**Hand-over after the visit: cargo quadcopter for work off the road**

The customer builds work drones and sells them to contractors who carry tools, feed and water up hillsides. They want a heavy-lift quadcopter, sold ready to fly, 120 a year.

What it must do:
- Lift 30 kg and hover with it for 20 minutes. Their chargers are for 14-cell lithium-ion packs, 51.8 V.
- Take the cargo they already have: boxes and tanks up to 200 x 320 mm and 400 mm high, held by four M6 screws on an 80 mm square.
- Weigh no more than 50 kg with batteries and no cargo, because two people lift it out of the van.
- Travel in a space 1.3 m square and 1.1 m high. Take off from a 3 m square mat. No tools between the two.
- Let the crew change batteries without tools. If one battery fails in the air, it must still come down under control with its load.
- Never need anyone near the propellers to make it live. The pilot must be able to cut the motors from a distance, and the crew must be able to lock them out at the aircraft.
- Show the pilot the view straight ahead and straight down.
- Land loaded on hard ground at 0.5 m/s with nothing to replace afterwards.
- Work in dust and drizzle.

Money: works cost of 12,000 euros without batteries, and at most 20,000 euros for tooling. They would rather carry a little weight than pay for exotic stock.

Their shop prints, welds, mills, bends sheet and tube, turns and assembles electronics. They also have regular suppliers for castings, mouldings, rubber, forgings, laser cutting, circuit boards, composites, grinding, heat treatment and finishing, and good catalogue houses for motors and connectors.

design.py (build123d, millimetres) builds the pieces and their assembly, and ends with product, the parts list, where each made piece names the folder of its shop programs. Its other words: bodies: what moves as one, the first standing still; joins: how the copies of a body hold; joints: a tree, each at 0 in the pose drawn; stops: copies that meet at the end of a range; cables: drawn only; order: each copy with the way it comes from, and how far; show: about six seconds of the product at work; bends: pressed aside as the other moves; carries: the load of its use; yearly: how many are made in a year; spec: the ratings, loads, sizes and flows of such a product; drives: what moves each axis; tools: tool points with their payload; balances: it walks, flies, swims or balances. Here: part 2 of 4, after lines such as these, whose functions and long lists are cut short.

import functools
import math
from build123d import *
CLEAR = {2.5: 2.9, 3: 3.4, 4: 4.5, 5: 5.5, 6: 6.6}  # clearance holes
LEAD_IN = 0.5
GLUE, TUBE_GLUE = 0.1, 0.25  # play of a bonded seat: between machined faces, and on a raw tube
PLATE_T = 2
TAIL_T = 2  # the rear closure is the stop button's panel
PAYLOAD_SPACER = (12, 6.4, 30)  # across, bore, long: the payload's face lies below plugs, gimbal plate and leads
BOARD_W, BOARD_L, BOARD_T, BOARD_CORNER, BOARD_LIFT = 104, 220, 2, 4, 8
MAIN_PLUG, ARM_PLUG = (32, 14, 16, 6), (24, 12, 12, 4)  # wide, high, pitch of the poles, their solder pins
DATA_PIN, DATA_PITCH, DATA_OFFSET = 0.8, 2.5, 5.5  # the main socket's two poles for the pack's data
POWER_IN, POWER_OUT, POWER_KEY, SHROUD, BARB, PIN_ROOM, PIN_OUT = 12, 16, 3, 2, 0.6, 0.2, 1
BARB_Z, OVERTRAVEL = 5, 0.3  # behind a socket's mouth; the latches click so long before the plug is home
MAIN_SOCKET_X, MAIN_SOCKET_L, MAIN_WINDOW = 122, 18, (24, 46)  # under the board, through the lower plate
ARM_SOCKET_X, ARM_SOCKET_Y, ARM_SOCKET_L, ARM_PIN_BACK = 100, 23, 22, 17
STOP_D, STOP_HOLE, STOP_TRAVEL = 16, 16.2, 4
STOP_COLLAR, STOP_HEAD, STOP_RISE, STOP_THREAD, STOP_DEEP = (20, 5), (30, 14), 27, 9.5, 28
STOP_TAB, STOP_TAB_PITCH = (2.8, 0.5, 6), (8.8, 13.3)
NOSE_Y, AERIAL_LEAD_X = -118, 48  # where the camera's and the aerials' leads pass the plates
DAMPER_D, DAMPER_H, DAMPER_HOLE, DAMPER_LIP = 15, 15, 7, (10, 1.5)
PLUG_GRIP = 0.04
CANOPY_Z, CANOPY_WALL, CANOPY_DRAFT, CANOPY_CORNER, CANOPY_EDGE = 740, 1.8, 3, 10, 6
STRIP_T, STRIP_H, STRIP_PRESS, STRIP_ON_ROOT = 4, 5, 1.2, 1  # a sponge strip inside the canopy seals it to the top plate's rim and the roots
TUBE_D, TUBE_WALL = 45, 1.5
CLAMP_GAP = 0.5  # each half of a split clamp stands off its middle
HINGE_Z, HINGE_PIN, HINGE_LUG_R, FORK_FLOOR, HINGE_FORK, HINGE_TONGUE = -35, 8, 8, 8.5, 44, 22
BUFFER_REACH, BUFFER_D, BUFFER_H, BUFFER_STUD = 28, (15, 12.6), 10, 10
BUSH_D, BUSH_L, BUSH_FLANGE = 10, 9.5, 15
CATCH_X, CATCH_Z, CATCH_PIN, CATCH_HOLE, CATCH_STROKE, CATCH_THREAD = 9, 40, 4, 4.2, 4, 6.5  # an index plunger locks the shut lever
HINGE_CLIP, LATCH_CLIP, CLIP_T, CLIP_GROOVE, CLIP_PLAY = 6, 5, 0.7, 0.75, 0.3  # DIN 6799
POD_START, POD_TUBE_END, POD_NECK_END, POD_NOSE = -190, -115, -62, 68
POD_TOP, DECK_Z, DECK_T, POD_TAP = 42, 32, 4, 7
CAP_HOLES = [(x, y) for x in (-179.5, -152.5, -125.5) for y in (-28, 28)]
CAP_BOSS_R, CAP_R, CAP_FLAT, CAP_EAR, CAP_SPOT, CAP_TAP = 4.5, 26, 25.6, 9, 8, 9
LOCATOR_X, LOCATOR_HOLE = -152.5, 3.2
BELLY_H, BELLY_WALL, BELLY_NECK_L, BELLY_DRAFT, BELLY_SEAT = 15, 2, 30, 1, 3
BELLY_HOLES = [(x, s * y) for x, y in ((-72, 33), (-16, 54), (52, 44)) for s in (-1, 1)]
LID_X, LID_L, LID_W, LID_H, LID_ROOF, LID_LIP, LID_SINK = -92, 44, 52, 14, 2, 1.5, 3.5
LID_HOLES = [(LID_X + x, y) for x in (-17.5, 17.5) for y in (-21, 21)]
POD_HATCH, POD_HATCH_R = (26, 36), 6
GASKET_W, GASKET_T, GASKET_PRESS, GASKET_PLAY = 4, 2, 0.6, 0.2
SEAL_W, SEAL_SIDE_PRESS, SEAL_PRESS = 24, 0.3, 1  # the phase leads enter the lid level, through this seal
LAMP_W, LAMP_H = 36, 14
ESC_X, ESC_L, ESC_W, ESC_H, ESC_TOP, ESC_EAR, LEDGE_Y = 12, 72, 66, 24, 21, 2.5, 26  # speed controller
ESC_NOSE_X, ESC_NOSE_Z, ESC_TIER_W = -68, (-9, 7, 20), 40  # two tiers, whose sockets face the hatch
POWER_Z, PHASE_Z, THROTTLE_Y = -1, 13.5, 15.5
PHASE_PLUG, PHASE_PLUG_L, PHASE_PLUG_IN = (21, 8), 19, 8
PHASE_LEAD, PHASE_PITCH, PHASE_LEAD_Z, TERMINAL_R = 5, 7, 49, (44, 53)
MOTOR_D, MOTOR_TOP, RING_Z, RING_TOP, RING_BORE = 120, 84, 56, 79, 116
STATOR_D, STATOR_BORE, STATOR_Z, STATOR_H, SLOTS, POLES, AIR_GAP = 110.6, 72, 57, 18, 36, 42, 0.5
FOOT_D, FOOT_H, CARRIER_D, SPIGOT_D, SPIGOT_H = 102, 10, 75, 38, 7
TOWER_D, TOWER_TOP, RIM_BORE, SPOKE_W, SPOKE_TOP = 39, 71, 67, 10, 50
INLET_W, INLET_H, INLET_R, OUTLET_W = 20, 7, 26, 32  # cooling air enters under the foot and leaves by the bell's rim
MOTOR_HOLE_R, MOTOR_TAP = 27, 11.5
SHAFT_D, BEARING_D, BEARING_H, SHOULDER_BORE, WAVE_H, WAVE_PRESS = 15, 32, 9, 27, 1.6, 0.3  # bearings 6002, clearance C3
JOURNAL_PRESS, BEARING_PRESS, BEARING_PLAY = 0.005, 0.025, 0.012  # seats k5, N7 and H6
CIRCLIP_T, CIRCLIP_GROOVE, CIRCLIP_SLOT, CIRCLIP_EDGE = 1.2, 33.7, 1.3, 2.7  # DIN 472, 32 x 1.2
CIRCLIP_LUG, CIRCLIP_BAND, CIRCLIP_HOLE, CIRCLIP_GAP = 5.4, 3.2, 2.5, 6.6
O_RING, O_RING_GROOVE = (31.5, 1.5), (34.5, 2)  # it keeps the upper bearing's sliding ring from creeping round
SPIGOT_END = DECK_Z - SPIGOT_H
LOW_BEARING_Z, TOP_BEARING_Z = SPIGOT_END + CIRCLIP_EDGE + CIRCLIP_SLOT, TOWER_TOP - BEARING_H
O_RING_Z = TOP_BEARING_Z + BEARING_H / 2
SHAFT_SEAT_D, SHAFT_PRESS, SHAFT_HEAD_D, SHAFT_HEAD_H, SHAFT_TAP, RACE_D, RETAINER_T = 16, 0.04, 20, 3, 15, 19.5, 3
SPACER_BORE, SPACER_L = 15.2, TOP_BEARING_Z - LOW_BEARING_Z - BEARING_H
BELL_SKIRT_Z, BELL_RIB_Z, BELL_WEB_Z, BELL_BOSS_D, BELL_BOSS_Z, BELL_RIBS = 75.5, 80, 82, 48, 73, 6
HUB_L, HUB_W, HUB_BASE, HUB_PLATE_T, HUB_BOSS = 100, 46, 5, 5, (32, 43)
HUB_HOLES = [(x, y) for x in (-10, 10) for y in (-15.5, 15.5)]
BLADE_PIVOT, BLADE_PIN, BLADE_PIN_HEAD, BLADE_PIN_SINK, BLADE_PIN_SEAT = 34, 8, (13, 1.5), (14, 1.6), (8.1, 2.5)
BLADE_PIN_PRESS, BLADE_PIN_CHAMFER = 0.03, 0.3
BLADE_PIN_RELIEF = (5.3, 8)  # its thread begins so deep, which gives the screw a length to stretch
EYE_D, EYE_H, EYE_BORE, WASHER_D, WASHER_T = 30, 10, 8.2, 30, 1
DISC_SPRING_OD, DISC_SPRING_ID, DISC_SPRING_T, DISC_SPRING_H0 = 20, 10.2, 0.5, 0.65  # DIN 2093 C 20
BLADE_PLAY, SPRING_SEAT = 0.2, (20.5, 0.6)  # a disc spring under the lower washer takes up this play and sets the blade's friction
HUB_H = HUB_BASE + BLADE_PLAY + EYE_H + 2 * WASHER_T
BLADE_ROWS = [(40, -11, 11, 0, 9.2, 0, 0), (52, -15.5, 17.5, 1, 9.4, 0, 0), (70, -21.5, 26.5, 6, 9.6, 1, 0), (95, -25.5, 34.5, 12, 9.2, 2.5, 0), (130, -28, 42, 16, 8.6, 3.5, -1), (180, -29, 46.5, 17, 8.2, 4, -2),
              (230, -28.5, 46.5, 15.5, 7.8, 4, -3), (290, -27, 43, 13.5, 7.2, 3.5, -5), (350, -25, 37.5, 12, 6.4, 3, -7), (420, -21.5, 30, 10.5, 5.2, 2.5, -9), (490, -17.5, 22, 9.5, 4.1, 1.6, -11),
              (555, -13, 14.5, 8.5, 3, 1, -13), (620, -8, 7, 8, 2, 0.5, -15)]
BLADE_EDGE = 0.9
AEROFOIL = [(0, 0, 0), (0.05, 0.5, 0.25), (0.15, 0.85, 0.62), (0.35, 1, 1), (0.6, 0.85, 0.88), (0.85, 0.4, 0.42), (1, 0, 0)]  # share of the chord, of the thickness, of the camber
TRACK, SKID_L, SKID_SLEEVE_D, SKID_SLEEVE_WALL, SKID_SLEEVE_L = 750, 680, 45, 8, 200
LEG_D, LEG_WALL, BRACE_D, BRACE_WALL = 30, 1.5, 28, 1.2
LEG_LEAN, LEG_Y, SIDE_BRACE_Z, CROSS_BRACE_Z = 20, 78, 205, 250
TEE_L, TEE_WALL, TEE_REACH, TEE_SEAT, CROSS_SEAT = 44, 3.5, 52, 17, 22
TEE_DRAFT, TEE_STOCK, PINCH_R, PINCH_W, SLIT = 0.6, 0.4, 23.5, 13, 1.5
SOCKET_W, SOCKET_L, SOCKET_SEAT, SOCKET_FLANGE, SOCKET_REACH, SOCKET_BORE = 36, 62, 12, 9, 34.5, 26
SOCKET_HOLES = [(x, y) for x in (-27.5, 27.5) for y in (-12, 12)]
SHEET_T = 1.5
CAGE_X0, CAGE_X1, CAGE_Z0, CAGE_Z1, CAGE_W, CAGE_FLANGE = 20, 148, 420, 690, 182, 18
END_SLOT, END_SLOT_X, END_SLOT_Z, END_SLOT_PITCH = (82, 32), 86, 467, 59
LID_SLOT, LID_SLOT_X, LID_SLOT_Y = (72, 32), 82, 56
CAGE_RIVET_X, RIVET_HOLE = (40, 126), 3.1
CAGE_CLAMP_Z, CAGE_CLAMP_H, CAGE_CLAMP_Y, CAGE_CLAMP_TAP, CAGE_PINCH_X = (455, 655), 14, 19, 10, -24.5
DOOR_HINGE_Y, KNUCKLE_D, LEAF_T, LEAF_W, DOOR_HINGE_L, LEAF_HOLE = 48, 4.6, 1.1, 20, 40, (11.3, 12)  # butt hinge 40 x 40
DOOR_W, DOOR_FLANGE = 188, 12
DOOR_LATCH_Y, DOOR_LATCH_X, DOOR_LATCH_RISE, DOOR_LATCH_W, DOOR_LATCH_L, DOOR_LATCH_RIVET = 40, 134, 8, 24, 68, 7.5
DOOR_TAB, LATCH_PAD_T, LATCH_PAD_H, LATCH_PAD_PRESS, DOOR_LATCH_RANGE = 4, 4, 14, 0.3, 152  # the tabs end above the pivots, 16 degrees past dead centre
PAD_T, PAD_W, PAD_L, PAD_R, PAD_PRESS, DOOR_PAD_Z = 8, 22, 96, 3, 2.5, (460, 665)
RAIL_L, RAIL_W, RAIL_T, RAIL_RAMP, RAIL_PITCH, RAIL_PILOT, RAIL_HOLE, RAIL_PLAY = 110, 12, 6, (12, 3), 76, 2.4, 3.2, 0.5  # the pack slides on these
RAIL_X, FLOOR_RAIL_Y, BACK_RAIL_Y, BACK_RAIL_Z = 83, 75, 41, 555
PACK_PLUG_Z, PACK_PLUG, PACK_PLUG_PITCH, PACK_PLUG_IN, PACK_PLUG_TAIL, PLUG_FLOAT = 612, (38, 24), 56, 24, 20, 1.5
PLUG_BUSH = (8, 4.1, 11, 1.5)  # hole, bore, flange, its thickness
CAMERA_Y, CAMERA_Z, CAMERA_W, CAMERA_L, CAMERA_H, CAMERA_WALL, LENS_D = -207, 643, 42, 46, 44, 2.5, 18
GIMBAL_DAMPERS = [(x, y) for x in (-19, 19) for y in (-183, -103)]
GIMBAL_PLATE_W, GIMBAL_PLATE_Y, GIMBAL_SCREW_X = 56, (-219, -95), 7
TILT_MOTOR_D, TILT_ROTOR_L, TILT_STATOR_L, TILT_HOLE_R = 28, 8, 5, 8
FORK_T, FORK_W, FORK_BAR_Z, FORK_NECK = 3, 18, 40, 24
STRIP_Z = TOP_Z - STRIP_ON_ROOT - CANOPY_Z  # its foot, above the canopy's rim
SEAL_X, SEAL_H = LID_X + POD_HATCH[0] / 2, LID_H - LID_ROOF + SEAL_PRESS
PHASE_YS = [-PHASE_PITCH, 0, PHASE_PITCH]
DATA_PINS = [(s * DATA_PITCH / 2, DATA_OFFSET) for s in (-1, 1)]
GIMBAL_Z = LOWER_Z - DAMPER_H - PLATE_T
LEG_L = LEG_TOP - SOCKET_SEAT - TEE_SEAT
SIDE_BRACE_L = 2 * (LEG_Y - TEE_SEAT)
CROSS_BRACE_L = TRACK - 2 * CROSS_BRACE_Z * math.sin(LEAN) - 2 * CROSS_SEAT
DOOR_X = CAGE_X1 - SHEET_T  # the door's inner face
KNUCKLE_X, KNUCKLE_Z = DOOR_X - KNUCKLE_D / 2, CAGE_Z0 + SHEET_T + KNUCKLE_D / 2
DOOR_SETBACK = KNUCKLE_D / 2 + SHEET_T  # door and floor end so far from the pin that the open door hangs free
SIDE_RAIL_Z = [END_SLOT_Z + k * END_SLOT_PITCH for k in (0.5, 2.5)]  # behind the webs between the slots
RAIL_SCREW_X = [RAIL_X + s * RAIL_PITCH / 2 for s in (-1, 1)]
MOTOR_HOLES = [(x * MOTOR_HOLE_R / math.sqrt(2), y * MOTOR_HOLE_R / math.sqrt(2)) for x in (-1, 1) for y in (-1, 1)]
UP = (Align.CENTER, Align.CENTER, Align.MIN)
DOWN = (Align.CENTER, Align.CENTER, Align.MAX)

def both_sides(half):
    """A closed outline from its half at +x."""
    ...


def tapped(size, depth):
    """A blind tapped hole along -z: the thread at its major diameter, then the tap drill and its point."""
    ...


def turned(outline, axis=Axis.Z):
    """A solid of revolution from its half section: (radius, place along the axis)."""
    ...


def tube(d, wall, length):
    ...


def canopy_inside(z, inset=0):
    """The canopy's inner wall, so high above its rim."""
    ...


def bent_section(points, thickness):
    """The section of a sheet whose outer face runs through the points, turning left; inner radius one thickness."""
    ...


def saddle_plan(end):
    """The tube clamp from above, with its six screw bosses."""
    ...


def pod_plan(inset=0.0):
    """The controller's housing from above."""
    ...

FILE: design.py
def make_pod_cap():
    """The lower half of the tube clamp; its M3 screw enters a hole in the tube and keeps the motor upright."""
    with BuildPart() as cap:
        extrude(saddle_plan(POD_TUBE_END), -CAP_EAR)
        with Locations(Pos(POD_START, 0, 0) * Rot(0, 90, 0)):
            Cylinder(CAP_R, POD_TUBE_END - POD_START, align=UP)
            Cylinder(TUBE_D / 2, POD_TUBE_END - POD_START, align=UP, mode=Mode.SUBTRACT)
        split(bisect_by=Plane.XY.offset(-CLAMP_GAP), keep=Keep.BOTTOM)
        split(bisect_by=Plane.XY.offset(-CAP_FLAT), keep=Keep.TOP)
        with Locations(*[Pos(x, y, -CAP_EAR) * Rot(180, 0, 0) for x, y in CAP_HOLES]):
            Hole(CLEAR[4] / 2)
            Cylinder(CAP_SPOT / 2, CAP_R, align=UP, mode=Mode.SUBTRACT)
        with Locations((LOCATOR_X, 0)):
            Hole(1.5)
    return cap.part


def belly_body(inset=0.0):
    """The belly as a solid, inset from its outer skin: a tray, and a half-round neck for the tube's mouth."""
    r, end = CAP_R - 0.5 - 1.5 * inset, POD_TUBE_END + BELLY_NECK_L
    with BuildPart() as body:
        extrude(pod_plan(inset), BELLY_H - inset, dir=(0, 0, -1), taper=BELLY_DRAFT)
        chamfer(body.edges().group_by(Axis.Z)[0], 2 - inset / 2)
        add(turned([(0, POD_TUBE_END), (r, POD_TUBE_END), (r, end - 12 - inset / 2), (BELLY_H - 3 - inset, end - inset), (0, end - inset)], Axis.X))
        split(bisect_by=Plane.XY, keep=Keep.BOTTOM)
        split(bisect_by=Plane((POD_TUBE_END + 0.5, 0, 0), z_dir=Vector(1, 0, 0).rotate(Axis.Y, -3 * BELLY_DRAFT)), keep=Keep.TOP)  # clear of the cap
    return body.part


def make_pod_belly():
    """Closes the housing from below."""
    with BuildPart() as belly:
        add(belly_body())
        add(belly_body(BELLY_WALL), mode=Mode.SUBTRACT)
        with Locations(*BELLY_HOLES):
            Cone(5.4, 5.1, BELLY_H - BELLY_WALL, align=DOWN)
            Hole(CLEAR[3] / 2)
        with Locations(*[(x, y, -BELLY_SEAT) for x, y in BELLY_HOLES]):
            Cone(3.3, 3, BELLY_H, align=DOWN, mode=Mode.SUBTRACT)
    return belly.part


def round_hatch(wider):
    """The outline of the pod's hatch, so much wider all round."""
    with BuildSketch() as plan:
        with Locations((LID_X, 0)):
            RectangleRounded(POD_HATCH[0] + 2 * wider, POD_HATCH[1] + 2 * wider, POD_HATCH_R + wider)
    return plan.sketch


def make_pod_lid():
    """Covers the hatch over the controller's plugs, and the phase leads that loop down to them; it squeezes its gasket and their seal."""
    room, land, from_x = LID_H - LID_ROOF, GASKET_T - GASKET_PRESS + LID_ROOF, (Align.MIN, Align.CENTER, Align.MIN)
    with BuildPart() as lid:
        with BuildSketch():
            with Locations((LID_X, 0)):
                RectangleRounded(LID_L, LID_W, 3)
        extrude(amount=LID_H)
        chamfer(lid.edges().group_by(Axis.Z)[-1], 0.6)
        extrude(round_hatch(GASKET_W + GASKET_PLAY), GASKET_T - GASKET_PRESS, mode=Mode.SUBTRACT)
        with BuildSketch():
            with Locations((LID_X - LID_LIP / 2, 0)):
                RectangleRounded(POD_HATCH[0] - LID_LIP, POD_HATCH[1], POD_HATCH_R)
        extrude(amount=room, mode=Mode.SUBTRACT)
        with BuildSketch(Plane.XY.offset(land)):  # hollow over the land that presses the gasket
            with Locations((LID_X - LID_LIP / 2, 0)):
                RectangleRounded(POD_HATCH[0] - LID_LIP, LID_W - 2 * LID_ROOF, 3)
            with Locations((LID_X - LID_L / 2 + LID_ROOF, 0)):
                RectangleRounded(LID_L / 2, POD_HATCH[1] - 2 * LID_ROOF, 3, align=from_x[:2])
        extrude(amount=room - land, mode=Mode.SUBTRACT)
        with Locations((SEAL_X, 0)):
            Box(GASKET_W, SEAL_W - 2 * SEAL_SIDE_PRESS, room, align=from_x, mode=Mode.SUBTRACT)
        with Locations((LID_X, 0)):
            Box(LID_L, 2 * PHASE_PITCH + PHASE_LEAD + 1, PHASE_LEAD_Z - POD_TOP + PHASE_LEAD / 2 + 0.5, align=from_x, mode=Mode.SUBTRACT)
        with Locations(*[(x, y, LID_H) for x, y in LID_HOLES]):
            CounterBoreHole(CLEAR[3] / 2, 3, LID_SINK)
    return lid.part


def make_lid_gasket():
    """Its ends butt against the lead seal"""
    with BuildPart() as gasket:
        with BuildSketch():
            add(round_hatch(GASKET_W))
            add(round_hatch(0), mode=Mode.SUBTRACT)
            with Locations((SEAL_X, 0)):
                Rectangle(POD_HATCH[0], SEAL_W, mode=Mode.SUBTRACT)
        extrude(amount=GASKET_T)
    return gasket.part


def make_lead_seal():
    """Lies flat, its foot on y = 0. It is threaded on the phase leads before their plug is crimped, and the lid squeezes it shut round them"""
    with BuildPart() as seal:
        with BuildSketch():
            RectangleRounded(SEAL_W, SEAL_H, LEAD_IN, align=(Align.CENTER, Align.MIN))
            with Locations(*[(y, PHASE_LEAD_Z - POD_TOP) for y in PHASE_YS]):
                Circle(PHASE_LEAD / 2, mode=Mode.SUBTRACT)
        extrude(amount=GASKET_W)
    return seal.part


# ================================================================ motor
def carrier_blank():
    """As turned. The lower bearing is pressed in between a shoulder, which takes the lift, and a circlip; the upper one slides on its wave washer, in an O-ring."""
    top, seat, low, end = STATOR_Z + STATOR_H, (STATOR_BORE - GLUE / 2) / 2, LOW_BEARING_Z, SPIGOT_END
    bore, tight, c = (BEARING_D + BEARING_PLAY) / 2, (BEARING_D - BEARING_PRESS) / 2, LEAD_IN
    groove = lambda r, d, z, wide: [(r, z + wide), (d / 2, z + wide), (d / 2, z), (r, z)]
    return turned([(tight + c, end), (SPIGOT_D / 2 - 0.02 - c, end), (SPIGOT_D / 2 - 0.02, end + c), (SPIGOT_D / 2 - 0.02, DECK_Z), (FOOT_D / 2, DECK_Z), (FOOT_D / 2, DECK_Z + 1),
                   (CARRIER_D / 2, DECK_Z + FOOT_H), (CARRIER_D / 2, STATOR_Z), (seat, STATOR_Z), (seat, top - c), (seat - c, top), (RIM_BORE / 2, top), (RIM_BORE / 2, TOWER_TOP),
                   (bore + c, TOWER_TOP), (bore, TOWER_TOP - c), *groove(bore, O_RING_GROOVE[0], O_RING_Z - O_RING_GROOVE[1] / 2, O_RING_GROOVE[1]),
                   (bore, TOP_BEARING_Z - WAVE_H), (SHOULDER_BORE / 2, TOP_BEARING_Z - WAVE_H), (SHOULDER_BORE / 2, low + BEARING_H), (tight, low + BEARING_H),
                   *groove(tight, CIRCLIP_GROOVE, low - CIRCLIP_SLOT, CIRCLIP_SLOT), (tight, end + c)])


def radial_slots(count, start, inner, outer, width):
    with BuildSketch() as slots:
        with PolarLocations((inner + outer) / 2, count, start):
            Rectangle(outer - inner, width)
    return slots.sketch


def air_inlets():
    """Four tunnels under the foot feed and drain the air ways."""
    return radial_slots(4, 0, INLET_R, FOOT_D / 2 + 1, INLET_W)


def air_outlets():
    """The bell's ribs throw the air out between the magnet ring and the web."""
    return radial_slots(BELL_RIBS, 180 / BELL_RIBS, BELL_SKIRT_R - 10, MOTOR_D / 2 + 1, OUTLET_W)


def make_stator_carrier():
    with BuildSketch() as pockets:
        Circle(RIM_BORE / 2 - 0.3)
        Circle(TOWER_D / 2 + 0.3, mode=Mode.SUBTRACT)
        for angle in (45, -45):
            Rectangle(RIM_BORE + 2, SPOKE_W, rotation=angle, mode=Mode.SUBTRACT)
        fillet(pockets.vertices(), 5.5)
    with BuildPart() as carrier:
        add(carrier_blank())
        with BuildSketch(Plane.XY.offset(SPOKE_TOP)):
            Circle(RIM_BORE / 2)
            Circle(TOWER_D / 2, mode=Mode.SUBTRACT)
        extrude(amount=TOWER_TOP, mode=Mode.SUBTRACT)
        extrude(pockets.sketch, TOWER_TOP, mode=Mode.SUBTRACT)
        extrude(air_inlets(), DECK_Z + INLET_H, mode=Mode.SUBTRACT)
        with Locations(*[Pos(x, y, DECK_Z) * Rot(180, 0, 0) for x, y in MOTOR_HOLES]):
            add(tapped(5, MOTOR_TAP), mode=Mode.SUBTRACT)
    return carrier.part


BELL_SPIGOT_R = (RING_BORE - GLUE / 2) / 2
BELL_SKIRT_R = BELL_SPIGOT_R - 2


def bell_blank():
    """As turned."""
    r, bore, c = MOTOR_D / 2, SHAFT_SEAT_D / 2, LEAD_IN
    return turned([(bore, TOWER_TOP), (RACE_D / 2, TOWER_TOP), (RACE_D / 2, BELL_BOSS_Z), (BELL_BOSS_D / 2, BELL_BOSS_Z), (BELL_BOSS_D / 2, BELL_SKIRT_Z), (BELL_SPIGOT_R - c, BELL_SKIRT_Z),
                   (BELL_SPIGOT_R, BELL_SKIRT_Z + c), (BELL_SPIGOT_R, RING_TOP), (r, RING_TOP), (r, MOTOR_TOP - 1), (r - 1, MOTOR_TOP), (bore + c, MOTOR_TOP), (bore, MOTOR_TOP - c)])


def make_bell():
    with BuildSketch(Plane.XY.offset(BELL_RIB_Z)) as pockets:
        Circle(BELL_SKIRT_R - 0.5)
        Circle(BELL_BOSS_D / 2 + 0.5, mode=Mode.SUBTRACT)
        for k in range(BELL_RIBS // 2):
            Rectangle(MOTOR_D, 5, rotation=k * 360 / BELL_RIBS, mode=Mode.SUBTRACT)
        fillet(pockets.vertices(), 6.5)
    with BuildPart() as bell:
        add(bell_blank())
        with BuildSketch(Plane.XY.offset(BELL_SKIRT_Z)):
            Circle(BELL_SKIRT_R)
            Circle(BELL_BOSS_D / 2, mode=Mode.SUBTRACT)
        extrude(amount=BELL_RIB_Z - BELL_SKIRT_Z, mode=Mode.SUBTRACT)
        extrude(pockets.sketch, BELL_WEB_Z - BELL_RIB_Z, mode=Mode.SUBTRACT)
        extrude(air_outlets(), BELL_WEB_Z, mode=Mode.SUBTRACT)
        with Locations(*HUB_HOLES):
            Cylinder(2.5, MOTOR_TOP, align=UP, mode=Mode.SUBTRACT)
    return bell.part


SHAFT_END = LOW_BEARING_Z + 0.5  # short of the bearing's face, so that the retainer clamps the stack


SHAFT_ROUNDS = [(SHAFT_D + JOURNAL_PRESS, SHAFT_END, TOWER_TOP + 0.5), (SHAFT_SEAT_D + SHAFT_PRESS, TOWER_TOP + 0.5, MOTOR_TOP), (SHAFT_HEAD_D - 0.03, MOTOR_TOP, MOTOR_TOP + SHAFT_HEAD_H)]  # across, from, to


def make_motor_shaft(stock=0):
    """Its head holds the bell down and centres the propeller hub. With stock on its rounds, as it is turned."""
    (r, _, step), (seat, _, _), (head, _, top) = [(d / 2 + stock, a, b) for d, a, b in SHAFT_ROUNDS]
    c = LEAD_IN + stock
    with BuildPart() as shaft:
        add(turned([(0, SHAFT_END), (r - c, SHAFT_END), (r, SHAFT_END + c), (r, step), (seat, step + 1), (seat, MOTOR_TOP), (head, MOTOR_TOP), (head, top - c), (head - c, top), (0, top)]))
        with Locations(Pos(0, 0, SHAFT_END) * Rot(180, 0, 0)):
            add(tapped(6, SHAFT_TAP), mode=Mode.SUBTRACT)
    return shaft.part


def make_bearing_spacer():
    return tube(RACE_D, (RACE_D - SPACER_BORE) / 2, SPACER_L)


def make_retainer():
    with BuildPart() as retainer:
        Cylinder(RACE_D / 2, RETAINER_T, align=UP)
        chamfer(retainer.edges().group_by(Axis.Z)[0], LEAD_IN)
        Hole(CLEAR[6] / 2)
    return retainer.part


# ================================================================ propeller
def hub_plan():
    with BuildSketch() as plan:
        RectangleRounded(HUB_L, HUB_W, 10)
        with Locations(*HUB_HOLES):
            Circle(CLEAR[5] / 2, mode=Mode.SUBTRACT)
    return plan.sketch


def make_hub():
    with BuildPart() as hub:
        extrude(hub_plan(), HUB_BASE)
        with BuildSketch():
            RectangleRounded(*HUB_BOSS, 6)
            with Locations(*HUB_HOLES):
                Circle(CLEAR[5] / 2, mode=Mode.SUBTRACT)
        extrude(amount=HUB_H)
        with Locations((0, 0, HUB_BASE)), GridLocations(2 * BLADE_PIVOT, 0, 2, 1):
            Cylinder(SPRING_SEAT[0] / 2, SPRING_SEAT[1], align=DOWN, mode=Mode.SUBTRACT)
        with Locations(Rot(180, 0, 0)):
            CounterSinkHole(SHAFT_HEAD_D / 2, SHAFT_HEAD_D / 2 + LEAD_IN, counter_sink_angle=90)
            with GridLocations(2 * BLADE_PIVOT, 0, 2, 1):
                CounterBoreHole(BLADE_PIN / 2, BLADE_PIN_SINK[0] / 2, BLADE_PIN_SINK[1])
    return hub.part


def make_hub_plate():
    with BuildPart() as plate:
        extrude(hub_plan(), HUB_PLATE_T)
        with Locations(Rot(180, 0, 0)), GridLocations(2 * BLADE_PIVOT, 0, 2, 1):
            CounterBoreHole(CLEAR[5] / 2, BLADE_PIN_SEAT[0] / 2, BLADE_PIN_SEAT[1])
    return plate.part


BLADE_PIN_L = HUB_H + BLADE_PIN_SEAT[1] - BLADE_PIN_SINK[1]  # its screw, of class 10.9, draws it tight on the floor of its seat in the hub plate
BLADE_PIN_THREAD = BLADE_PIN_L - BLADE_PIN_RELIEF[1]


def make_blade_pin(stock=0):
    """With stock on its shank, as it is turned."""
    r, c, (head, thick), bore = (BLADE_PIN + BLADE_PIN_PRESS) / 2 + stock, BLADE_PIN_CHAMFER + stock, BLADE_PIN_HEAD, BLADE_PIN_RELIEF[0] / 2
    return turned([(2.5, -thick), (head / 2, -thick), (head / 2, 0), (r, 0), (r, BLADE_PIN_L - c), (r - c, BLADE_PIN_L), (bore, BLADE_PIN_L), (bore, BLADE_PIN_THREAD), (2.5, BLADE_PIN_THREAD)])


def make_blade_washer():
    return tube(WASHER_D, (WASHER_D - BLADE_PIN - 0.4) / 2, WASHER_T)


# ================================================================ landing gear
def make_leg():
    return tube(LEG_D, LEG_WALL, LEG_L)


def make_skid():
    return tube(LEG_D, LEG_WALL, SKID_L)


def make_cross_brace():
    return tube(BRACE_D, BRACE_WALL, CROSS_BRACE_L)


def make_side_brace():
    return tube(BRACE_D, BRACE_WALL, SIDE_BRACE_L)


def make_skid_sleeve():
    return tube(SKID_SLEEVE_D, SKID_SLEEVE_WALL, SKID_SLEEVE_L)  # stretched on


TEE_SLOPE = math.tan(math.radians(TEE_DRAFT))
TEES = {"Skid tee": (LEG_D, 0, TEE_SEAT, 90), "Side tee": (BRACE_D, 0, TEE_SEAT, 0), "Cross tee": (BRACE_D, LEG_LEAN, CROSS_SEAT, 0)}  # branch, its rise, its seat, the slit's angle


def tee_bore(stock=0):
    """It grips, so it is bored parallel. With stock, as it is moulded: drafted from its middle."""
    r, end = LEG_D / 2, TEE_L / 2
    under = stock and stock - end * TEE_SLOPE
    half = [(r - under, end - 0.6 - 0.75 * under), (r + 0.8, end), (r + 0.8, TEE_L), (0, TEE_L)]
    return turned([*[(x, -z) for x, z in half[::-1]], (r - stock, 0), *half])


def tee_socket(branch_d, seat):
    """Along z: a passage, a shoulder for the tube, and its bonded seat."""
    r, passage = (branch_d + TUBE_GLUE) / 2, branch_d / 2 - LEG_WALL
    return turned([(0, 0), (passage - seat * TEE_SLOPE, 0), (passage, seat), (r, seat), (r + (TEE_REACH - seat) * TEE_SLOPE, TEE_REACH - 0.5), (r + 0.9, TEE_REACH), (0, TEE_REACH)])


def pinch_hole():
    return turned([(0, 0), (CLEAR[4] / 2, 0), (CLEAR[4] / 2 + PINCH_W * TEE_SLOPE, PINCH_W), (0, PINCH_W)])


def tee(branch_d, rise, seat, slit_angle, stock=0):
    """A slit sleeve along z, with a socket toward -x that rises by that angle."""
    r, end = LEG_D / 2 + TEE_WALL, TEE_L / 2
    branch, pinch = Rot(0, rise - 90, 0), Rot(0, 0, slit_angle) * Pos(PINCH_R, 0)
    with BuildPart() as fitting:
        add(turned([(0, -end), (r - end * TEE_SLOPE, -end), (r, 0), (r - end * TEE_SLOPE, end), (0, end)]))
        with Locations(branch):
            Cylinder(branch_d / 2 + TEE_WALL - 0.5, TEE_REACH, align=UP)
        with BuildSketch(Plane(pinch * Pos(-2, 0))):
            Rectangle(15, PINCH_W)
        extrude(amount=7, both=True, taper=TEE_DRAFT)
        add(branch * tee_socket(branch_d, seat), mode=Mode.SUBTRACT)
        add(tee_bore(stock), mode=Mode.SUBTRACT)
        with BuildSketch(Plane(pinch)):
            Rectangle(24, SLIT)
        extrude(amount=end, both=True, taper=-TEE_DRAFT, mode=Mode.SUBTRACT)
        add(pinch * Pos(0, -PINCH_W / 2) * Rot(-90, 0, 0) * pinch_hole(), mode=Mode.SUBTRACT)
    return fitting.part


def make_skid_tee():
    return tee(*TEES["Skid tee"])


def make_side_tee():
    return tee(*TEES["Side tee"])


def make_cross_tee():
    return tee(*TEES["Cross tee"])


def make_leg_socket():
    """Origin where the leg's axis meets the lower plate"""
    half, reach = SOCKET_W / 2, SOCKET_REACH
    with BuildPart() as socket:
        with BuildSketch(Plane.XZ) as side:
            Rectangle(SOCKET_W, 2 * SOCKET_L, rotation=LEG_LEAN)
            Rectangle(2 * reach, 2 * SOCKET_FLANGE)
            Rectangle(200, 100, align=(Align.CENTER, Align.MIN), mode=Mode.SUBTRACT)
            fillet([v for v in side.vertices() if abs(v.Y + SOCKET_FLANGE) < 0.01 and abs(v.X) < reach - 1], 6.2)
        extrude(amount=half, both=True)
        with Locations(Rot(0, 180 - LEG_LEAN, 0)):
            seat = (LEG_D + TUBE_GLUE) / 2
            add(turned([(0, -10), (SOCKET_BORE / 2, -10), (SOCKET_BORE / 2, SOCKET_SEAT), (seat, SOCKET_SEAT), (seat, SOCKET_L - LEAD_IN), (seat + LEAD_IN, SOCKET_L), (0, SOCKET_L)]), mode=Mode.SUBTRACT)
        with Locations(*SOCKET_HOLES):
            add(tapped(5, SOCKET_FLANGE + 3), mode=Mode.SUBTRACT)
    return socket.part


# ================================================================ battery cage
SHELL_Y = CAGE_W / 2 - SHEET_T
SHELL_Z0, SHELL_Z1 = CAGE_Z0 + 4, CAGE_Z1 - 4
SHELL_PATH = [(DOOR_X, SHELL_Y), (CAGE_X0, SHELL_Y), (CAGE_X0, -SHELL_Y), (DOOR_X, -SHELL_Y)]
TRAY_PATH = [(-CAGE_W / 2, CAGE_FLANGE), (-CAGE_W / 2, 0), (CAGE_W / 2, 0), (CAGE_W / 2, CAGE_FLANGE)]
DOOR_PATH = [(-DOOR_W / 2, DOOR_FLANGE), (-DOOR_W / 2, 0), (DOOR_W / 2, 0), (DOOR_W / 2, DOOR_FLANGE)]
DOOR_PLANE = Plane((0, 0, SHEET_T), x_dir=(1, 0, 0), z_dir=(0, 1, 0))
FLANGE_RIVET = CAGE_FLANGE - 6.5
CAGE_SCREWS = [(s * (LEG_Y - CAGE_CLAMP_Y), z) for s in (-1, 1) for z in CAGE_CLAMP_Z]
LEAF_Y = [s * DOOR_HINGE_Y + t * LEAF_HOLE[1] for s in (-1, 1) for t in (-1, 1)]
LATCH_RIVETS = [(DOOR_LATCH_X - 10, s * DOOR_LATCH_Y + t * DOOR_LATCH_RIVET) for s in (-1, 1) for t in (-1, 1)]


def make_cage_shell():
    """Back and both ends in one bent sheet."""
    with BuildPart() as shell:
        with BuildSketch(Plane.XY.offset(SHELL_Z0)):
            add(bent_section(SHELL_PATH, SHEET_T))
        extrude(amount=SHELL_Z1 - SHELL_Z0, dir=(0, 0, 1))
        with BuildSketch(Plane.XZ):
            with Locations(*[(END_SLOT_X, END_SLOT_Z + k * END_SLOT_PITCH) for k in range(4)]):
                SlotOverall(*END_SLOT)
            with Locations(*[(x, z) for x in CAGE_RIVET_X for z in (CAGE_Z0 + FLANGE_RIVET, CAGE_Z1 - FLANGE_RIVET)]):
                Circle(RIVET_HOLE / 2)
            with Locations(*[(x, z) for x in RAIL_SCREW_X for z in SIDE_RAIL_Z]):
                Circle(RAIL_HOLE / 2)
        extrude(amount=CAGE_W, both=True, mode=Mode.SUBTRACT)
        with BuildSketch(Plane.YZ):
            with Locations(*CAGE_SCREWS):
                Circle(CLEAR[5] / 2)
            with Locations((0, PACK_PLUG_Z)):
                RectangleRounded(PACK_PLUG[0] + 2 * PLUG_FLOAT, PACK_PLUG[1] + 2 * PLUG_FLOAT, 2)
                with GridLocations(PACK_PLUG_PITCH, 0, 2, 1):
                    Circle(PLUG_BUSH[0] / 2)
            with Locations((0, BACK_RAIL_Z)), GridLocations(2 * BACK_RAIL_Y, RAIL_PITCH, 2, 2):
                Circle(RAIL_HOLE / 2)
            with Locations((0, 515)):
                SlotOverall(130, 40, rotation=90)
            with Locations((0, 555)), GridLocations(128, 0, 2, 1):
                SlotOverall(160, 24, rotation=90)
        extrude(amount=CAGE_X0 + 2 * SHEET_T, mode=Mode.SUBTRACT)
    return shell.part


def cage_tray(front, rivets, rails, slots=()):
    """Lid and floor: the outer face on z = 0, two flanges up."""
    with BuildPart() as tray:
        with BuildSketch(Plane.YZ.offset(CAGE_X0)):
            add(bent_section(TRAY_PATH, SHEET_T))
        extrude(amount=front - CAGE_X0, dir=(1, 0, 0))
        with BuildSketch():
            for y in slots:
                with Locations((LID_SLOT_X, y)):
                    RectangleRounded(*LID_SLOT, 5)
            with Locations(*rivets):
                Circle(RIVET_HOLE / 2)
            with Locations(*[(x, y) for x in RAIL_SCREW_X for y in rails]):
                Circle(RAIL_HOLE / 2)
        extrude(amount=SHEET_T, mode=Mode.SUBTRACT)
        with BuildSketch(Plane.XZ):
            with Locations(*[(x, FLANGE_RIVET) for x in CAGE_RIVET_X]):
                Circle(RIVET_HOLE / 2)
        extrude(amount=CAGE_W, both=True, mode=Mode.SUBTRACT)
    return tray.part


def make_cage_lid():
    return cage_tray(DOOR_X, LATCH_RIVETS, [0], (-LID_SLOT_Y, LID_SLOT_Y))


def make_cage_floor():
    """It carries the pack, so it has no slots"""
    return cage_tray(KNUCKLE_X - DOOR_SETBACK, [(KNUCKLE_X - LEAF_HOLE[0], y) for y in LEAF_Y], (-FLOOR_RAIL_Y, FLOOR_RAIL_Y))


def make_cage_door():
    """Lies flat, y up the legs from its hinge. Its sides are flanged round the cage, and two tabs rise past the latches' pivots."""
    high = CAGE_Z1 - KNUCKLE_Z
    with BuildPart() as door:
        with BuildSketch(DOOR_PLANE.offset(DOOR_SETBACK)):
            add(bent_section(DOOR_PATH, SHEET_T))
        extrude(amount=high - DOOR_SETBACK, dir=(0, 1, 0))
        with BuildSketch():
            with Locations((0, high)), GridLocations(2 * DOOR_LATCH_Y, 0, 2, 1):
                RectangleRounded(DOOR_LATCH_W, 2 * (DOOR_LATCH_RISE + DOOR_TAB), 1.5)
        extrude(amount=SHEET_T)
        with BuildSketch():
            with Locations(*[(y, LEAF_HOLE[0]) for y in LEAF_Y]):
                Circle(RIVET_HOLE / 2)
            for y, pitch, count, length, width, turn in ((186, 30, 4, 20, 14, 90), (148, 56, 2, 34, 10, 0), (104, 84, 2, 52, 10, 90), (112, 0, 1, 44, 10, 0), (42, 84, 2, 26, 10, 90)):
                with Locations((0, y)), GridLocations(pitch, 0, count, 1):
                    SlotOverall(length, width, rotation=turn)  # vents
        extrude(amount=SHEET_T, mode=Mode.SUBTRACT)
    return door.part

def make_cage_clamp():
    """A slit collar on the leg, with a pad for the cage's back"""
    r = LEG_D / 2 + 3
    with BuildPart() as clamp:
        with BuildSketch() as plan:
            Circle(r)
            Polygon((0, -CAGE_CLAMP_Y - 6), (CAGE_X0, -CAGE_CLAMP_Y - 6), (CAGE_X0, 8), (0, 8), align=None)
            with Locations((2 - PINCH_R, 0)):
                Rectangle(15, PINCH_W)
            fillet([v for v in plan.vertices() if abs(Vector(v).length - r) < 0.01], 3.2)
            Circle(LEG_D / 2, mode=Mode.SUBTRACT)
            with Locations((-PINCH_R, 0)):
                Rectangle(24, SLIT, mode=Mode.SUBTRACT)
        extrude(amount=CAGE_CLAMP_H / 2, both=True)
        with Locations(Pos(CAGE_X0, -CAGE_CLAMP_Y) * Rot(0, 90, 0)):
            add(tapped(5, CAGE_CLAMP_TAP), mode=Mode.SUBTRACT)
        with Locations(Pos(CAGE_PINCH_X, 0) * Rot(-90, 0, 0)):
            Cylinder(CLEAR[4] / 2, PINCH_W, align=UP, mode=Mode.SUBTRACT)
            Cylinder(2, PINCH_W, align=DOWN, mode=Mode.SUBTRACT)
    return clamp.part


def rail_profile():
    """Its back lies on y = 0; the ramp leads the pack in."""
    end, (long, fall) = RAIL_L / 2, RAIL_RAMP
    with BuildSketch() as profile:
        Polygon((-end, 0), (end, 0), (end, RAIL_T - fall), (end - long, RAIL_T), (-end, RAIL_T), align=None)
    return profile.sketch


def make_pack_rail():
    with BuildPart() as rail:
        extrude(rail_profile(), RAIL_W)
        with Locations((0, 0, RAIL_W / 2)), GridLocations(RAIL_PITCH, 0, 2, 1):
            Cylinder(RAIL_PILOT / 2, 2 * RAIL_T, rotation=(90, 0, 0), mode=Mode.SUBTRACT)
    return rail.part


def make_pack_pad():
    with BuildPart() as pad:
        with BuildSketch():
            RectangleRounded(PAD_L, PAD_W, PAD_R)
        extrude(amount=PAD_T)
    return pad.part


# ================================================================ camera
FORK_X = CAMERA_W / 2 + TILT_ROTOR_L + TILT_STATOR_L  # inner faces of the fork
FORK_TOP = GIMBAL_Z - CAMERA_Z


def make_gimbal_plate():
    with BuildPart() as plate:
        with BuildSketch():
            with Locations((0, sum(GIMBAL_PLATE_Y) / 2)):
                RectangleRounded(GIMBAL_PLATE_W, GIMBAL_PLATE_Y[1] - GIMBAL_PLATE_Y[0], 5)
            for places, d in ((GIMBAL_DAMPERS, DAMPER_HOLE), ([(s * GIMBAL_SCREW_X, CAMERA_Y) for s in (-1, 1)], CLEAR[3]), ([(0, NOSE_Y), (0, -160)], 24)):
                with Locations(*places):
                    Circle(d / 2, mode=Mode.SUBTRACT)
        extrude(amount=PLATE_T)
    return plate.part


def make_camera_fork():
    """Origin on the tilt axis."""
    outer = FORK_X + FORK_T
    with BuildPart() as fork:
        with BuildSketch(Plane.XZ) as front:
            Polygon(*both_sides([(FORK_X, 0), (outer, 0), (outer, FORK_BAR_Z - 12), (outer - 18, FORK_BAR_Z + 4), (FORK_NECK / 2, FORK_BAR_Z + 6), (FORK_NECK / 2, FORK_TOP)]), align=None)
            Polygon(*both_sides([(FORK_X, -1), (FORK_X, FORK_BAR_Z - 14), (FORK_X - 16, FORK_BAR_Z - 1)]), align=None, mode=Mode.SUBTRACT)
        extrude(amount=FORK_W / 2, both=True)
        with Locations(Pos(outer, 0, 0) * Rot(0, -90, 0)):
            Cylinder(TILT_MOTOR_D / 2, FORK_T, align=UP)
            with GridLocations(0, 2 * TILT_HOLE_R, 1, 2):
                Cylinder(CLEAR[2.5] / 2, FORK_T, align=UP, mode=Mode.SUBTRACT)
        with Locations(Pos(-outer, 0, 0) * Rot(0, 90, 0)):
            Cylinder(TILT_MOTOR_D / 2 - 3, outer - CAMERA_W / 2 - 0.5, align=UP)
            Cylinder(2 + GLUE / 2, outer - CAMERA_W / 2, align=UP, mode=Mode.SUBTRACT)
        with Locations((0, 0, FORK_TOP)), GridLocations(2 * GIMBAL_SCREW_X, 0, 2, 1):
            Hole(2, 8)
    return fork.part


def make_camera_shell():
    """Origin on the tilt axis; open at the back for the camera."""
    with BuildPart() as shell:
        Box(CAMERA_W, CAMERA_L, CAMERA_H)
        chamfer(shell.edges().filter_by(Axis.X).group_by(Axis.Y)[0], 5)
        chamfer(shell.edges().filter_by(Axis.Y), 1.5)
        with Locations((0, 3, 0)):
            Box(CAMERA_W - 2 * CAMERA_WALL, CAMERA_L - 2, CAMERA_H - 2 * CAMERA_WALL, mode=Mode.SUBTRACT)
        with Locations(Rot(90, 0, 0)):
            Cylinder(LENS_D / 2 + 0.3, CAMERA_L, align=UP, mode=Mode.SUBTRACT)
        with Locations(Rot(0, 90, 0)), GridLocations(0, 2 * TILT_HOLE_R, 1, 2):
            Cylinder(CLEAR[2.5] / 2, CAMERA_W, align=UP, mode=Mode.SUBTRACT)
            Cylinder(2.5, CAMERA_W, align=DOWN, mode=Mode.SUBTRACT)  # for the driver
        with Locations(Rot(0, 90, 0)):
            Cylinder(2.15, CAMERA_W, align=DOWN, mode=Mode.SUBTRACT)
    return shell.part


# ================================================================ bought parts
CAP_HEADS = {3: (5.5, 3, 2.5), 4: (7, 4, 3), 5: (8.5, 5, 4), 6: (10, 6, 5)}  # across, high, key
BUTTON_HEADS = {2.5: (4.7, 1.4, 1.5), 3: (5.7, 1.65, 2), 4: (7.6, 2.2, 2.5), 5: (9.5, 2.75, 3), 6: (10.5, 3.3, 4)}
SUNK_HEADS = {6: (13.44, 3.72, 4)}


@functools.cache
def screw(name):
    """ISO 4762, ISO 7380 and ISO 10642, by their names. A countersunk head lies under z = 0."""
    standard, sizes = name.split(" M")
    size, length = map(float, sizes.split("x"))
    across, high, key = {"ISO4762": CAP_HEADS, "ISO7380": BUTTON_HEADS, "ISO10642": SUNK_HEADS}[standard][size]
    r, seat = across / 2, [(size / 2, 0), (across / 2, 0)]
    head = {"ISO4762": [*seat, (r, 0.9 * high), (r - 0.1 * high, high), (0, high)],
            "ISO7380": [*seat, (r, 0.15 * high), (0.9 * r, 0.4 * high), (0.7 * r, 0.75 * high), (0.42 * r, high), (0, high)],
            "ISO10642": [(size / 2, -high), (r, 0), (0, 0)]}[standard]
    with BuildPart() as piece:
        add(turned([(0, -length), (0.38 * size, -length), (size / 2, 0.12 * size - length), *head]))
        with BuildSketch(Plane.XY.offset(head[-1][1])):
            RegularPolygon(key / 2, 6, major_radius=False)
        extrude(amount=-0.55 * high, mode=Mode.SUBTRACT)
    return piece.part


def lock_nut(size, flats, body, high):
    with BuildPart() as nut:
        with BuildSketch():
            RegularPolygon(flats / 2, 6, major_radius=False)
        extrude(amount=body)
        Cylinder(0.47 * flats, high, align=UP)
        Hole(size / 2)
    return nut.part


def make_rail_screw():
    with BuildPart() as piece:
        add(turned([(0, -6.5), (0.3, -6.5), (1.45, -4.2), (1.45, 0), (2.75, 0), (2.75, 1.4), (1.8, 2.4), (0, 2.4)]))
        with Locations((0, 0, 2.4)), PolarLocations(0, 2, angular_range=180):
            Box(2.8, 0.6, 1.4, align=DOWN, mode=Mode.SUBTRACT)
    return piece.part


def dowel(d, length):
    c = d / 10
    return turned([(0, 0), (d / 2 - c, 0), (d / 2, c), (d / 2, length - c), (d / 2 - c, length), (0, length)])


def make_latch_set_screw():
    with BuildPart() as piece:
        add(turned([(0, 0), (0, -5), (1, -5), (1.5, -4.5), (1.5, 0)]))
        with BuildSketch():
            RegularPolygon(1.5 / 2, 6, major_radius=False)
        extrude(amount=-2, mode=Mode.SUBTRACT)
    return piece.part


def e_clip(groove, outside):
    with BuildPart() as clip:
        with BuildSketch():
            Circle(outside / 2)
            Circle(groove / 2, mode=Mode.SUBTRACT)
            Polygon((0, 0.43 * groove), (-0.3 * groove, 0.43 * groove), (-outside, 0.8 * groove), (-outside, -0.8 * groove), (-0.3 * groove, -0.43 * groove), (0, -0.43 * groove), align=None, mode=Mode.SUBTRACT)
        extrude(amount=CLIP_T)
    return clip.part


def make_bearing_circlip():
    """Sprung into its groove; it thins toward its lugs."""
    outer = CIRCLIP_GROOVE / 2
    reach, across = outer - CIRCLIP_LUG + CIRCLIP_HOLE, CIRCLIP_GAP / 2 + CIRCLIP_HOLE
    turn = math.asin(across / reach)
    with BuildPart() as ring:
        with BuildSketch() as flat:
            Circle(outer + CIRCLIP_BAND)
            with Locations((0, -0.2 * CIRCLIP_BAND)):
                Circle(outer - 0.8 * CIRCLIP_BAND, mode=Mode.SUBTRACT)
            with Locations(Rot(0, 0, math.degrees(turn)) * Pos(-CIRCLIP_GAP / 4, -outer)):
                Rectangle(2 * CIRCLIP_HOLE + CIRCLIP_GAP / 2, 2 * CIRCLIP_LUG)
            mirror(about=Plane.YZ)
            Circle(outer, mode=Mode.INTERSECT)
            Rectangle(CIRCLIP_GAP, 2 * outer, align=(Align.CENTER, Align.MAX), mode=Mode.SUBTRACT)
            fillet(flat.vertices(), 0.2 * CIRCLIP_BAND)
            with Locations(*[(s * across, -reach * math.cos(turn)) for s in (-1, 1)]):
                Circle(CIRCLIP_HOLE / 2, mode=Mode.SUBTRACT)  # for the pliers
        extrude(amount=CIRCLIP_T)
    return ring.part


def make_bearing_o_ring():
    bore, cord = O_RING
    with BuildPart() as ring:
        Torus((bore + cord) / 2, cord / 2)
    return ring.part


def make_payload_spacer():
    across, bore, long = PAYLOAD_SPACER
    return tube(across, (across - bore) / 2, long)


def make_canopy_strip():
    """As it is stuck round the canopy's wall"""
    with BuildPart() as strip:
        extrude(canopy_inside(STRIP_Z), STRIP_H, taper=CANOPY_DRAFT)
        extrude(canopy_inside(STRIP_Z, STRIP_T), STRIP_H, taper=CANOPY_DRAFT, mode=Mode.SUBTRACT)
    return strip.part


def rivet(grip):
    return turned([(0, 1.8), (1.2, 1.55), (2.1, 0.95), (2.6, 0), (1.5, 0), (1.5, -grip), (2.6, -grip), (2.1, -grip - 0.95), (1.2, -grip - 1.55), (0, -grip - 1.8)])


def grommet(hole, bore, flange, thick, panel=PLATE_T):
    with BuildPart() as ring:
        with Locations((0, 0, -thick / 2), (0, 0, panel + thick / 2)):
            Cylinder(flange / 2, thick)
        fillet(ring.edges().filter_by(GeomType.CIRCLE), 0.4 * thick)
        Cylinder(hole / 2, panel, align=UP)
        Hole(bore / 2)
    return ring.part


def make_damper():
    """A hollow silicone ball; each end is pulled through a plate until its lip spreads behind it."""
    r, neck, (lip, thick), end = DAMPER_D / 2, DAMPER_HOLE / 2, DAMPER_LIP, DAMPER_H / 2 + PLATE_T
    bore, seat, wall = neck - 1.2, DAMPER_H / 2, 1.2
    with BuildPart() as ball:
        with BuildSketch(Plane.XZ.shift_origin((0, 0, seat))):
            with BuildLine():
                for s in (-1, 1):
                    Polyline([(x, s * z) for x, z in ((lip / 2, seat - thick), (lip / 2, seat), (neck, seat), (neck, end), (lip / 2, end), (neck + 0.5, end + thick), (bore, end + thick),
                                                      (bore, seat - thick), (lip / 2 - 1.5 * wall, seat - thick))])
                for edge, bulge in ((lip / 2, r), (lip / 2 - 1.5 * wall, r - wall)):
                    ThreePointArc((edge, thick - seat), (bulge, 0), (edge, seat - thick))
            make_face()
        revolve(axis=Axis.Z)
    return ball.part


def make_stop_button():
    """Its collar seats on z = 0."""
    with BuildPart() as body:
        Cylinder(STOP_COLLAR[0] / 2, STOP_COLLAR[1], align=UP)
        fillet(body.edges().group_by(Axis.Z)[-1], 1.2)
        Cylinder(STOP_D / 2, STOP_THREAD, align=DOWN)
        with Locations((0, 0, STOP_COLLAR[1])):
            Cylinder(0.41 * STOP_D + 0.15, STOP_TRAVEL + 1, align=DOWN, mode=Mode.SUBTRACT)
    return body.part


def make_stop_nut():
    with BuildPart() as nut:
        with BuildSketch(Plane.XY.offset(-TAIL_T)):
            Circle(STOP_COLLAR[0] / 2)
            Circle(STOP_D / 2, mode=Mode.SUBTRACT)
            with PolarLocations(STOP_COLLAR[0] / 2, 12):
                Circle(1, mode=Mode.SUBTRACT)
        extrude(amount=-4)
    return nut.part


def make_stop_contacts():
    """Two blocks on a coupling that clips to the body's end, each with two solder tabs."""
    with BuildPart() as contacts:
        with BuildSketch(Plane.XY.offset(-STOP_THREAD)):
            RectangleRounded(STOP_COLLAR[0], STOP_COLLAR[0], 2)
        extrude(amount=-6)
        with Locations((0, 0, -STOP_DEEP)):
            with GridLocations(STOP_TAB_PITCH[0], 0, 2, 1):
                Box(8.5, 17.8, STOP_DEEP - STOP_THREAD - 6, align=UP)
            with GridLocations(*STOP_TAB_PITCH, 2, 2):
                Box(*STOP_TAB, align=DOWN)
    return contacts.part


def make_stop_head():
    with BuildPart() as head:
        with Locations((0, 0, STOP_RISE)):
            Cylinder(STOP_HEAD[0] / 2, STOP_HEAD[1], align=DOWN)
        fillet(head.edges().group_by(Axis.Z)[-1], STOP_HEAD[1] / 2)
        fillet(head.edges().group_by(Axis.Z)[0], 1.5)
        with Locations((0, 0, STOP_COLLAR[1] - 0.8)):
            Cylinder(0.41 * STOP_D, STOP_RISE - STOP_COLLAR[1] - 2, align=UP)
        with BuildSketch(Plane.XY.offset(STOP_RISE)):  # arrows show the way to release it
            for angle in (0, 120, 240):
                SlotArc(CenterArc((0, 0), 5.7, angle, 60), 1.05)
            with PolarLocations(5.7, 3):
                RegularPolygon(2.1, 3, rotation=30)
        extrude(amount=-0.7, mode=Mode.SUBTRACT)
    return head.part


def make_fold_buffer():
    (foot, top), c = BUFFER_D, 0.8
    return turned([(0, -BUFFER_STUD), (2, -BUFFER_STUD), (2, 0), (foot / 2, 0), (top / 2, BUFFER_H - c), (top / 2 - c, BUFFER_H), (0, BUFFER_H)])


def make_bush():
    return turned([(HINGE_PIN / 2 + 0.01, 1), (HINGE_PIN / 2 + 0.01, 1 - BUSH_L), (BUSH_D / 2 - 0.4, 1 - BUSH_L), (BUSH_D / 2, 1.8 - BUSH_L), (BUSH_D / 2, 0), (BUSH_FLANGE / 2, 0), (BUSH_FLANGE / 2, 1)])


CATCH_HEX = 4


def make_catch_body():
    """Its hexagon seats on z = 0; its spring and the notch that keeps the pin drawn back are not drawn."""
    with BuildPart() as body:
        add(turned([(0, -CATCH_THREAD), (2.6, -CATCH_THREAD), (3, 0.4 - CATCH_THREAD), (3, 0), (0, 0)]))
        with BuildSketch():
            RegularPolygon(4, 6, major_radius=False)
        extrude(amount=CATCH_HEX)
        Hole(CATCH_PIN / 2 + 0.03)
    return body.part


def make_catch_pin():
    r, tip, knob = CATCH_PIN / 2, -CATCH_THREAD - CATCH_STROKE, CATCH_HEX
    return turned([(0, tip), (r - 0.3, tip), (r, tip + 0.3), (r, knob), (4, knob), (4, knob + 3), (6, knob + 5.5), (6, knob + 7.5), (4.5, knob + 9), (0, knob + 9)])


BALL_TRACK_R, BALL_D = 11.75, 4.8


def make_bearing_inner():
    with BuildPart() as ring:
        add(tube(20.4, (20.4 - SHAFT_D) / 2, BEARING_H))
        with Locations((0, 0, BEARING_H / 2)):
            Torus(BALL_TRACK_R, BALL_D / 2 + 0.02, mode=Mode.SUBTRACT)
    return ring.part


def make_bearing_outer():
    """With its seals and its row of balls."""
    with BuildPart() as ring:
        add(turned([(10.3, 0.3), (13.2, 0.3), (13.2, 0), (BEARING_D / 2, 0), (BEARING_D / 2, BEARING_H), (13.2, BEARING_H), (13.2, BEARING_H - 0.3), (10.3, BEARING_H - 0.3)]))
        with Locations((0, 0, BEARING_H / 2)):
            Torus(BALL_TRACK_R, BALL_D / 2)
    return ring.part


def make_blade_spring():
    """Unloaded; its inner edge presses on the lower washer."""
    with BuildPart() as disc:
        with BuildSketch(Plane.XZ) as section:
            Polygon((DISC_SPRING_OD / 2, 0), (DISC_SPRING_OD / 2, DISC_SPRING_T), (DISC_SPRING_ID / 2, DISC_SPRING_H0 + DISC_SPRING_T), (DISC_SPRING_ID / 2, DISC_SPRING_H0), align=None)
            fillet(section.vertices(), 0.12 * DISC_SPRING_T)
        revolve(axis=Axis.Z)
    return disc.part


def make_wave_washer():
    wave = (WAVE_H + WAVE_PRESS - 0.4) / 2
    rims = [Edge.make_spline([(r * math.cos(a), r * math.sin(a), wave + wave * math.cos(3 * a)) for a in (math.radians(10 * i) for i in range(36))], periodic=True) for r in (13.2, 15.8)]
    with BuildPart() as washer:
        extrude(Face.make_surface_from_curves(*rims), amount=0.4, dir=(0, 0, 1))
    return washer.part


TOOTH_W, YOKE_D, COIL_R, COIL_W, COIL_END = 3.4, 82, (42, 52.5), 6.8, 4


def make_stator():
    with BuildPart() as stack:
        with BuildSketch(Plane.XY.offset(STATOR_Z)):
            Circle(STATOR_D / 2)
            Circle(STATOR_D / 2 - 2, mode=Mode.SUBTRACT)
            with PolarLocations(STATOR_D / 2, SLOTS, 180 / SLOTS):
                Rectangle(6, 2.2, mode=Mode.SUBTRACT)
            with PolarLocations((YOKE_D + STATOR_D - 4) / 4, SLOTS):
                Rectangle((STATOR_D - YOKE_D) / 2, TOOTH_W)
            Circle(YOKE_D / 2)
            Circle(STATOR_BORE / 2, mode=Mode.SUBTRACT)
        extrude(amount=STATOR_H)
    return stack.part


def make_windings():
    with BuildPart() as coil:
        with BuildSketch(Plane.YZ.offset(COIL_R[0])):
            with Locations((0, STATOR_Z + STATOR_H / 2)):
                RectangleRounded(COIL_W, STATOR_H + 2 * COIL_END, 2.5)
                Rectangle(TOOTH_W, STATOR_H, mode=Mode.SUBTRACT)
        extrude(amount=COIL_R[1] - COIL_R[0])
    with BuildPart() as windings:
        add(turned([(43, STATOR_Z - COIL_END - 1), (52, STATOR_Z - COIL_END - 1), (52, STATOR_Z - COIL_END + 1), (43, STATOR_Z - COIL_END + 1)]))  # the phases' connections
        with PolarLocations(0, SLOTS):
            add(coil.part)
        with Locations((-sum(TERMINAL_R) / 2, 0, PHASE_LEAD_Z)):
            Box(TERMINAL_R[1] - TERMINAL_R[0], 3 * PHASE_PITCH, PHASE_PITCH)  # potted: the three leads leave it level
    return windings.part


def make_magnet_ring():
    face = STATOR_D / 2 + AIR_GAP
    with BuildPart() as ring:
        with BuildSketch(Plane.XY.offset(RING_Z)):
            Circle(MOTOR_D / 2)
            Circle(RING_BORE / 2, mode=Mode.SUBTRACT)
        extrude(amount=RING_TOP - RING_Z)
        with Locations((0, 0, STATOR_Z)), PolarLocations(face + 1.3, POLES):
            Box(2.6, 7, STATOR_H, align=UP)
    return ring.part


def blade_face(row, hand, side):
    """A section's upper (1) or lower (-1) face, from nose to tail."""
    r, y0, y1, pitch, thick, camber, z = row
    rise = hand * (y1 - y0) / 2 * math.tan(math.radians(pitch))
    nose, tail = [Vector(r - BLADE_PIVOT, y0, z - rise), Vector(r - BLADE_PIVOT, y1, z + rise)][::-hand]
    points = [nose + (tail - nose) * f + Vector(0, 0, camber * c + side * (BLADE_EDGE + t * (thick - BLADE_EDGE)) / 2) for f, t, c in AEROFOIL]
    return Edge.make_spline(points, parameters=[math.sqrt(f) for f, _, _ in AEROFOIL])


def make_blade(hand):
    """Origin on its pivot. Both hands have one outline; twist and nose are reversed, so that neighbours turn opposite ways."""
    sections = []
    for row in BLADE_ROWS:
        top, low = blade_face(row, hand, 1), blade_face(row, hand, -1)
        sections.append(Face(Wire([top, Edge.make_line(top @ 1, low @ 1), low, Edge.make_line(low @ 0, top @ 0)])))
    with BuildPart() as blade:
        loft(sections)
        Cylinder(EYE_D / 2, EYE_H, rotation=(0, 0, 180))
        Cylinder(EYE_BORE / 2, EYE_H, mode=Mode.SUBTRACT)
    return blade.part


def make_blade_ccw():
    return make_blade(1)


def make_blade_cw():
    return make_blade(-1)


def keyed_section(wide, high):
    """Two cut corners mark the minus pole, so that the plug enters one way only."""
    with BuildSketch() as section:
        Rectangle(wide, high)
        chamfer(section.vertices().group_by(Axis.X)[0], POWER_KEY)
    return section.sketch


def power_socket(sizes, length):
    """Its mouth lies on z = 0, and the plug's latches hook into its ends. Its contacts are not drawn."""
    wide, high = sizes[:2]
    with BuildPart() as socket:
        Box(wide + 2 * SHROUD, high + 2 * SHROUD, length, align=DOWN)
        extrude(keyed_section(wide + 0.2, high + 0.2), -POWER_IN, mode=Mode.SUBTRACT)
        with Locations((0, 0, OVERTRAVEL - BARB_Z)), GridLocations(wide + 2 * SHROUD, 0, 2, 1):
            Box(2 * BARB + 0.2, 6.4, 3.2 + OVERTRAVEL, align=DOWN, mode=Mode.SUBTRACT)
    return socket.part


def power_plug(sizes):
    """Goes in along -z. A squeeze on the tails of its two latches frees it."""
    wide, high = sizes[:2]
    x = wide / 2 + SHROUD + 0.1
    latch = [(wide / 2, 8), (x, 8), (x, -BARB_Z), (x - 0.1 - BARB, -BARB_Z), (x, -BARB_Z - 3), (x + 1.2, -BARB_Z - 3), (x + 1.2, POWER_OUT), (x, POWER_OUT), (x, 9.5), (wide / 2, 9.5)]
    with BuildPart() as plug:
        extrude(keyed_section(wide, high), -POWER_IN)
        chamfer(plug.edges().group_by(Axis.Z)[0], LEAD_IN)
        Box(wide, high, POWER_OUT, align=UP)
        with BuildSketch(Plane.XZ):
            Polygon(*latch, align=None)
            mirror(about=Plane.YZ)
        extrude(amount=3, both=True)
    return plug.part


def make_main_socket():
    with BuildPart() as socket:
        add(power_socket(MAIN_PLUG, MAIN_SOCKET_L))
        with Locations((0, 0, -MAIN_SOCKET_L)):
            with GridLocations(MAIN_PLUG[2], 0, 2, 1):
                Cylinder(MAIN_PLUG[3] / 2, BOARD_T + PIN_OUT, align=DOWN)
            with Locations(*DATA_PINS):
                Cylinder(DATA_PIN / 2, BOARD_T + PIN_OUT, align=DOWN)
    return socket.part


def make_arm_socket():
    """Lies on the board, on its side at -y."""
    with BuildPart() as socket:
        add(power_socket(ARM_PLUG, ARM_SOCKET_L))
        with Locations(Pos(0, -ARM_PLUG[1] / 2 - SHROUD, -ARM_PIN_BACK) * Rot(90, 0, 0)), GridLocations(ARM_PLUG[2], 0, 2, 1):
            Cylinder(ARM_PLUG[3] / 2, BOARD_T + PIN_OUT, align=UP)
    return socket.part


def round_plug(d, length, inside):
    """Goes in along -z; a flat keys it."""
    with BuildPart() as plug:
        with Locations((0, 0, -inside)):
            Cylinder(d / 2, length, align=UP)
        with Locations((0.42 * d, 0)):
            Box(d, d, inside, align=(Align.MIN, Align.CENTER, Align.MAX), mode=Mode.SUBTRACT)
    return plug.part


def round_socket(d, length, inside):
    """The room for that plug."""
    return round_plug(d - PLUG_GRIP, length, inside)


def make_phase_plug():
    """Goes in along -z."""
    with BuildPart() as plug:
        with BuildSketch(Plane.XY.offset(-PHASE_PLUG_IN)):
            add(keyed_section(*[size + PLUG_GRIP for size in PHASE_PLUG]))
        extrude(amount=PHASE_PLUG_L)
        chamfer(plug.edges().group_by(Axis.Z)[0], LEAD_IN)
    return plug.part


ESC_END = ESC_X + ESC_L / 2
ESC_POWER, ESC_PHASES, ESC_LAMP = [Plane((x, 0, z), x_dir=(0, 1, 0), z_dir=(s, 0, 0)).location for x, z, s in ((ESC_NOSE_X, POWER_Z, -1), (ESC_NOSE_X, PHASE_Z, -1), (ESC_END, LAMP_H / 2, 1))]
ESC_THROTTLE = ESC_PHASES * Pos(THROTTLE_Y, 0) * Rot(0, 0, 90)
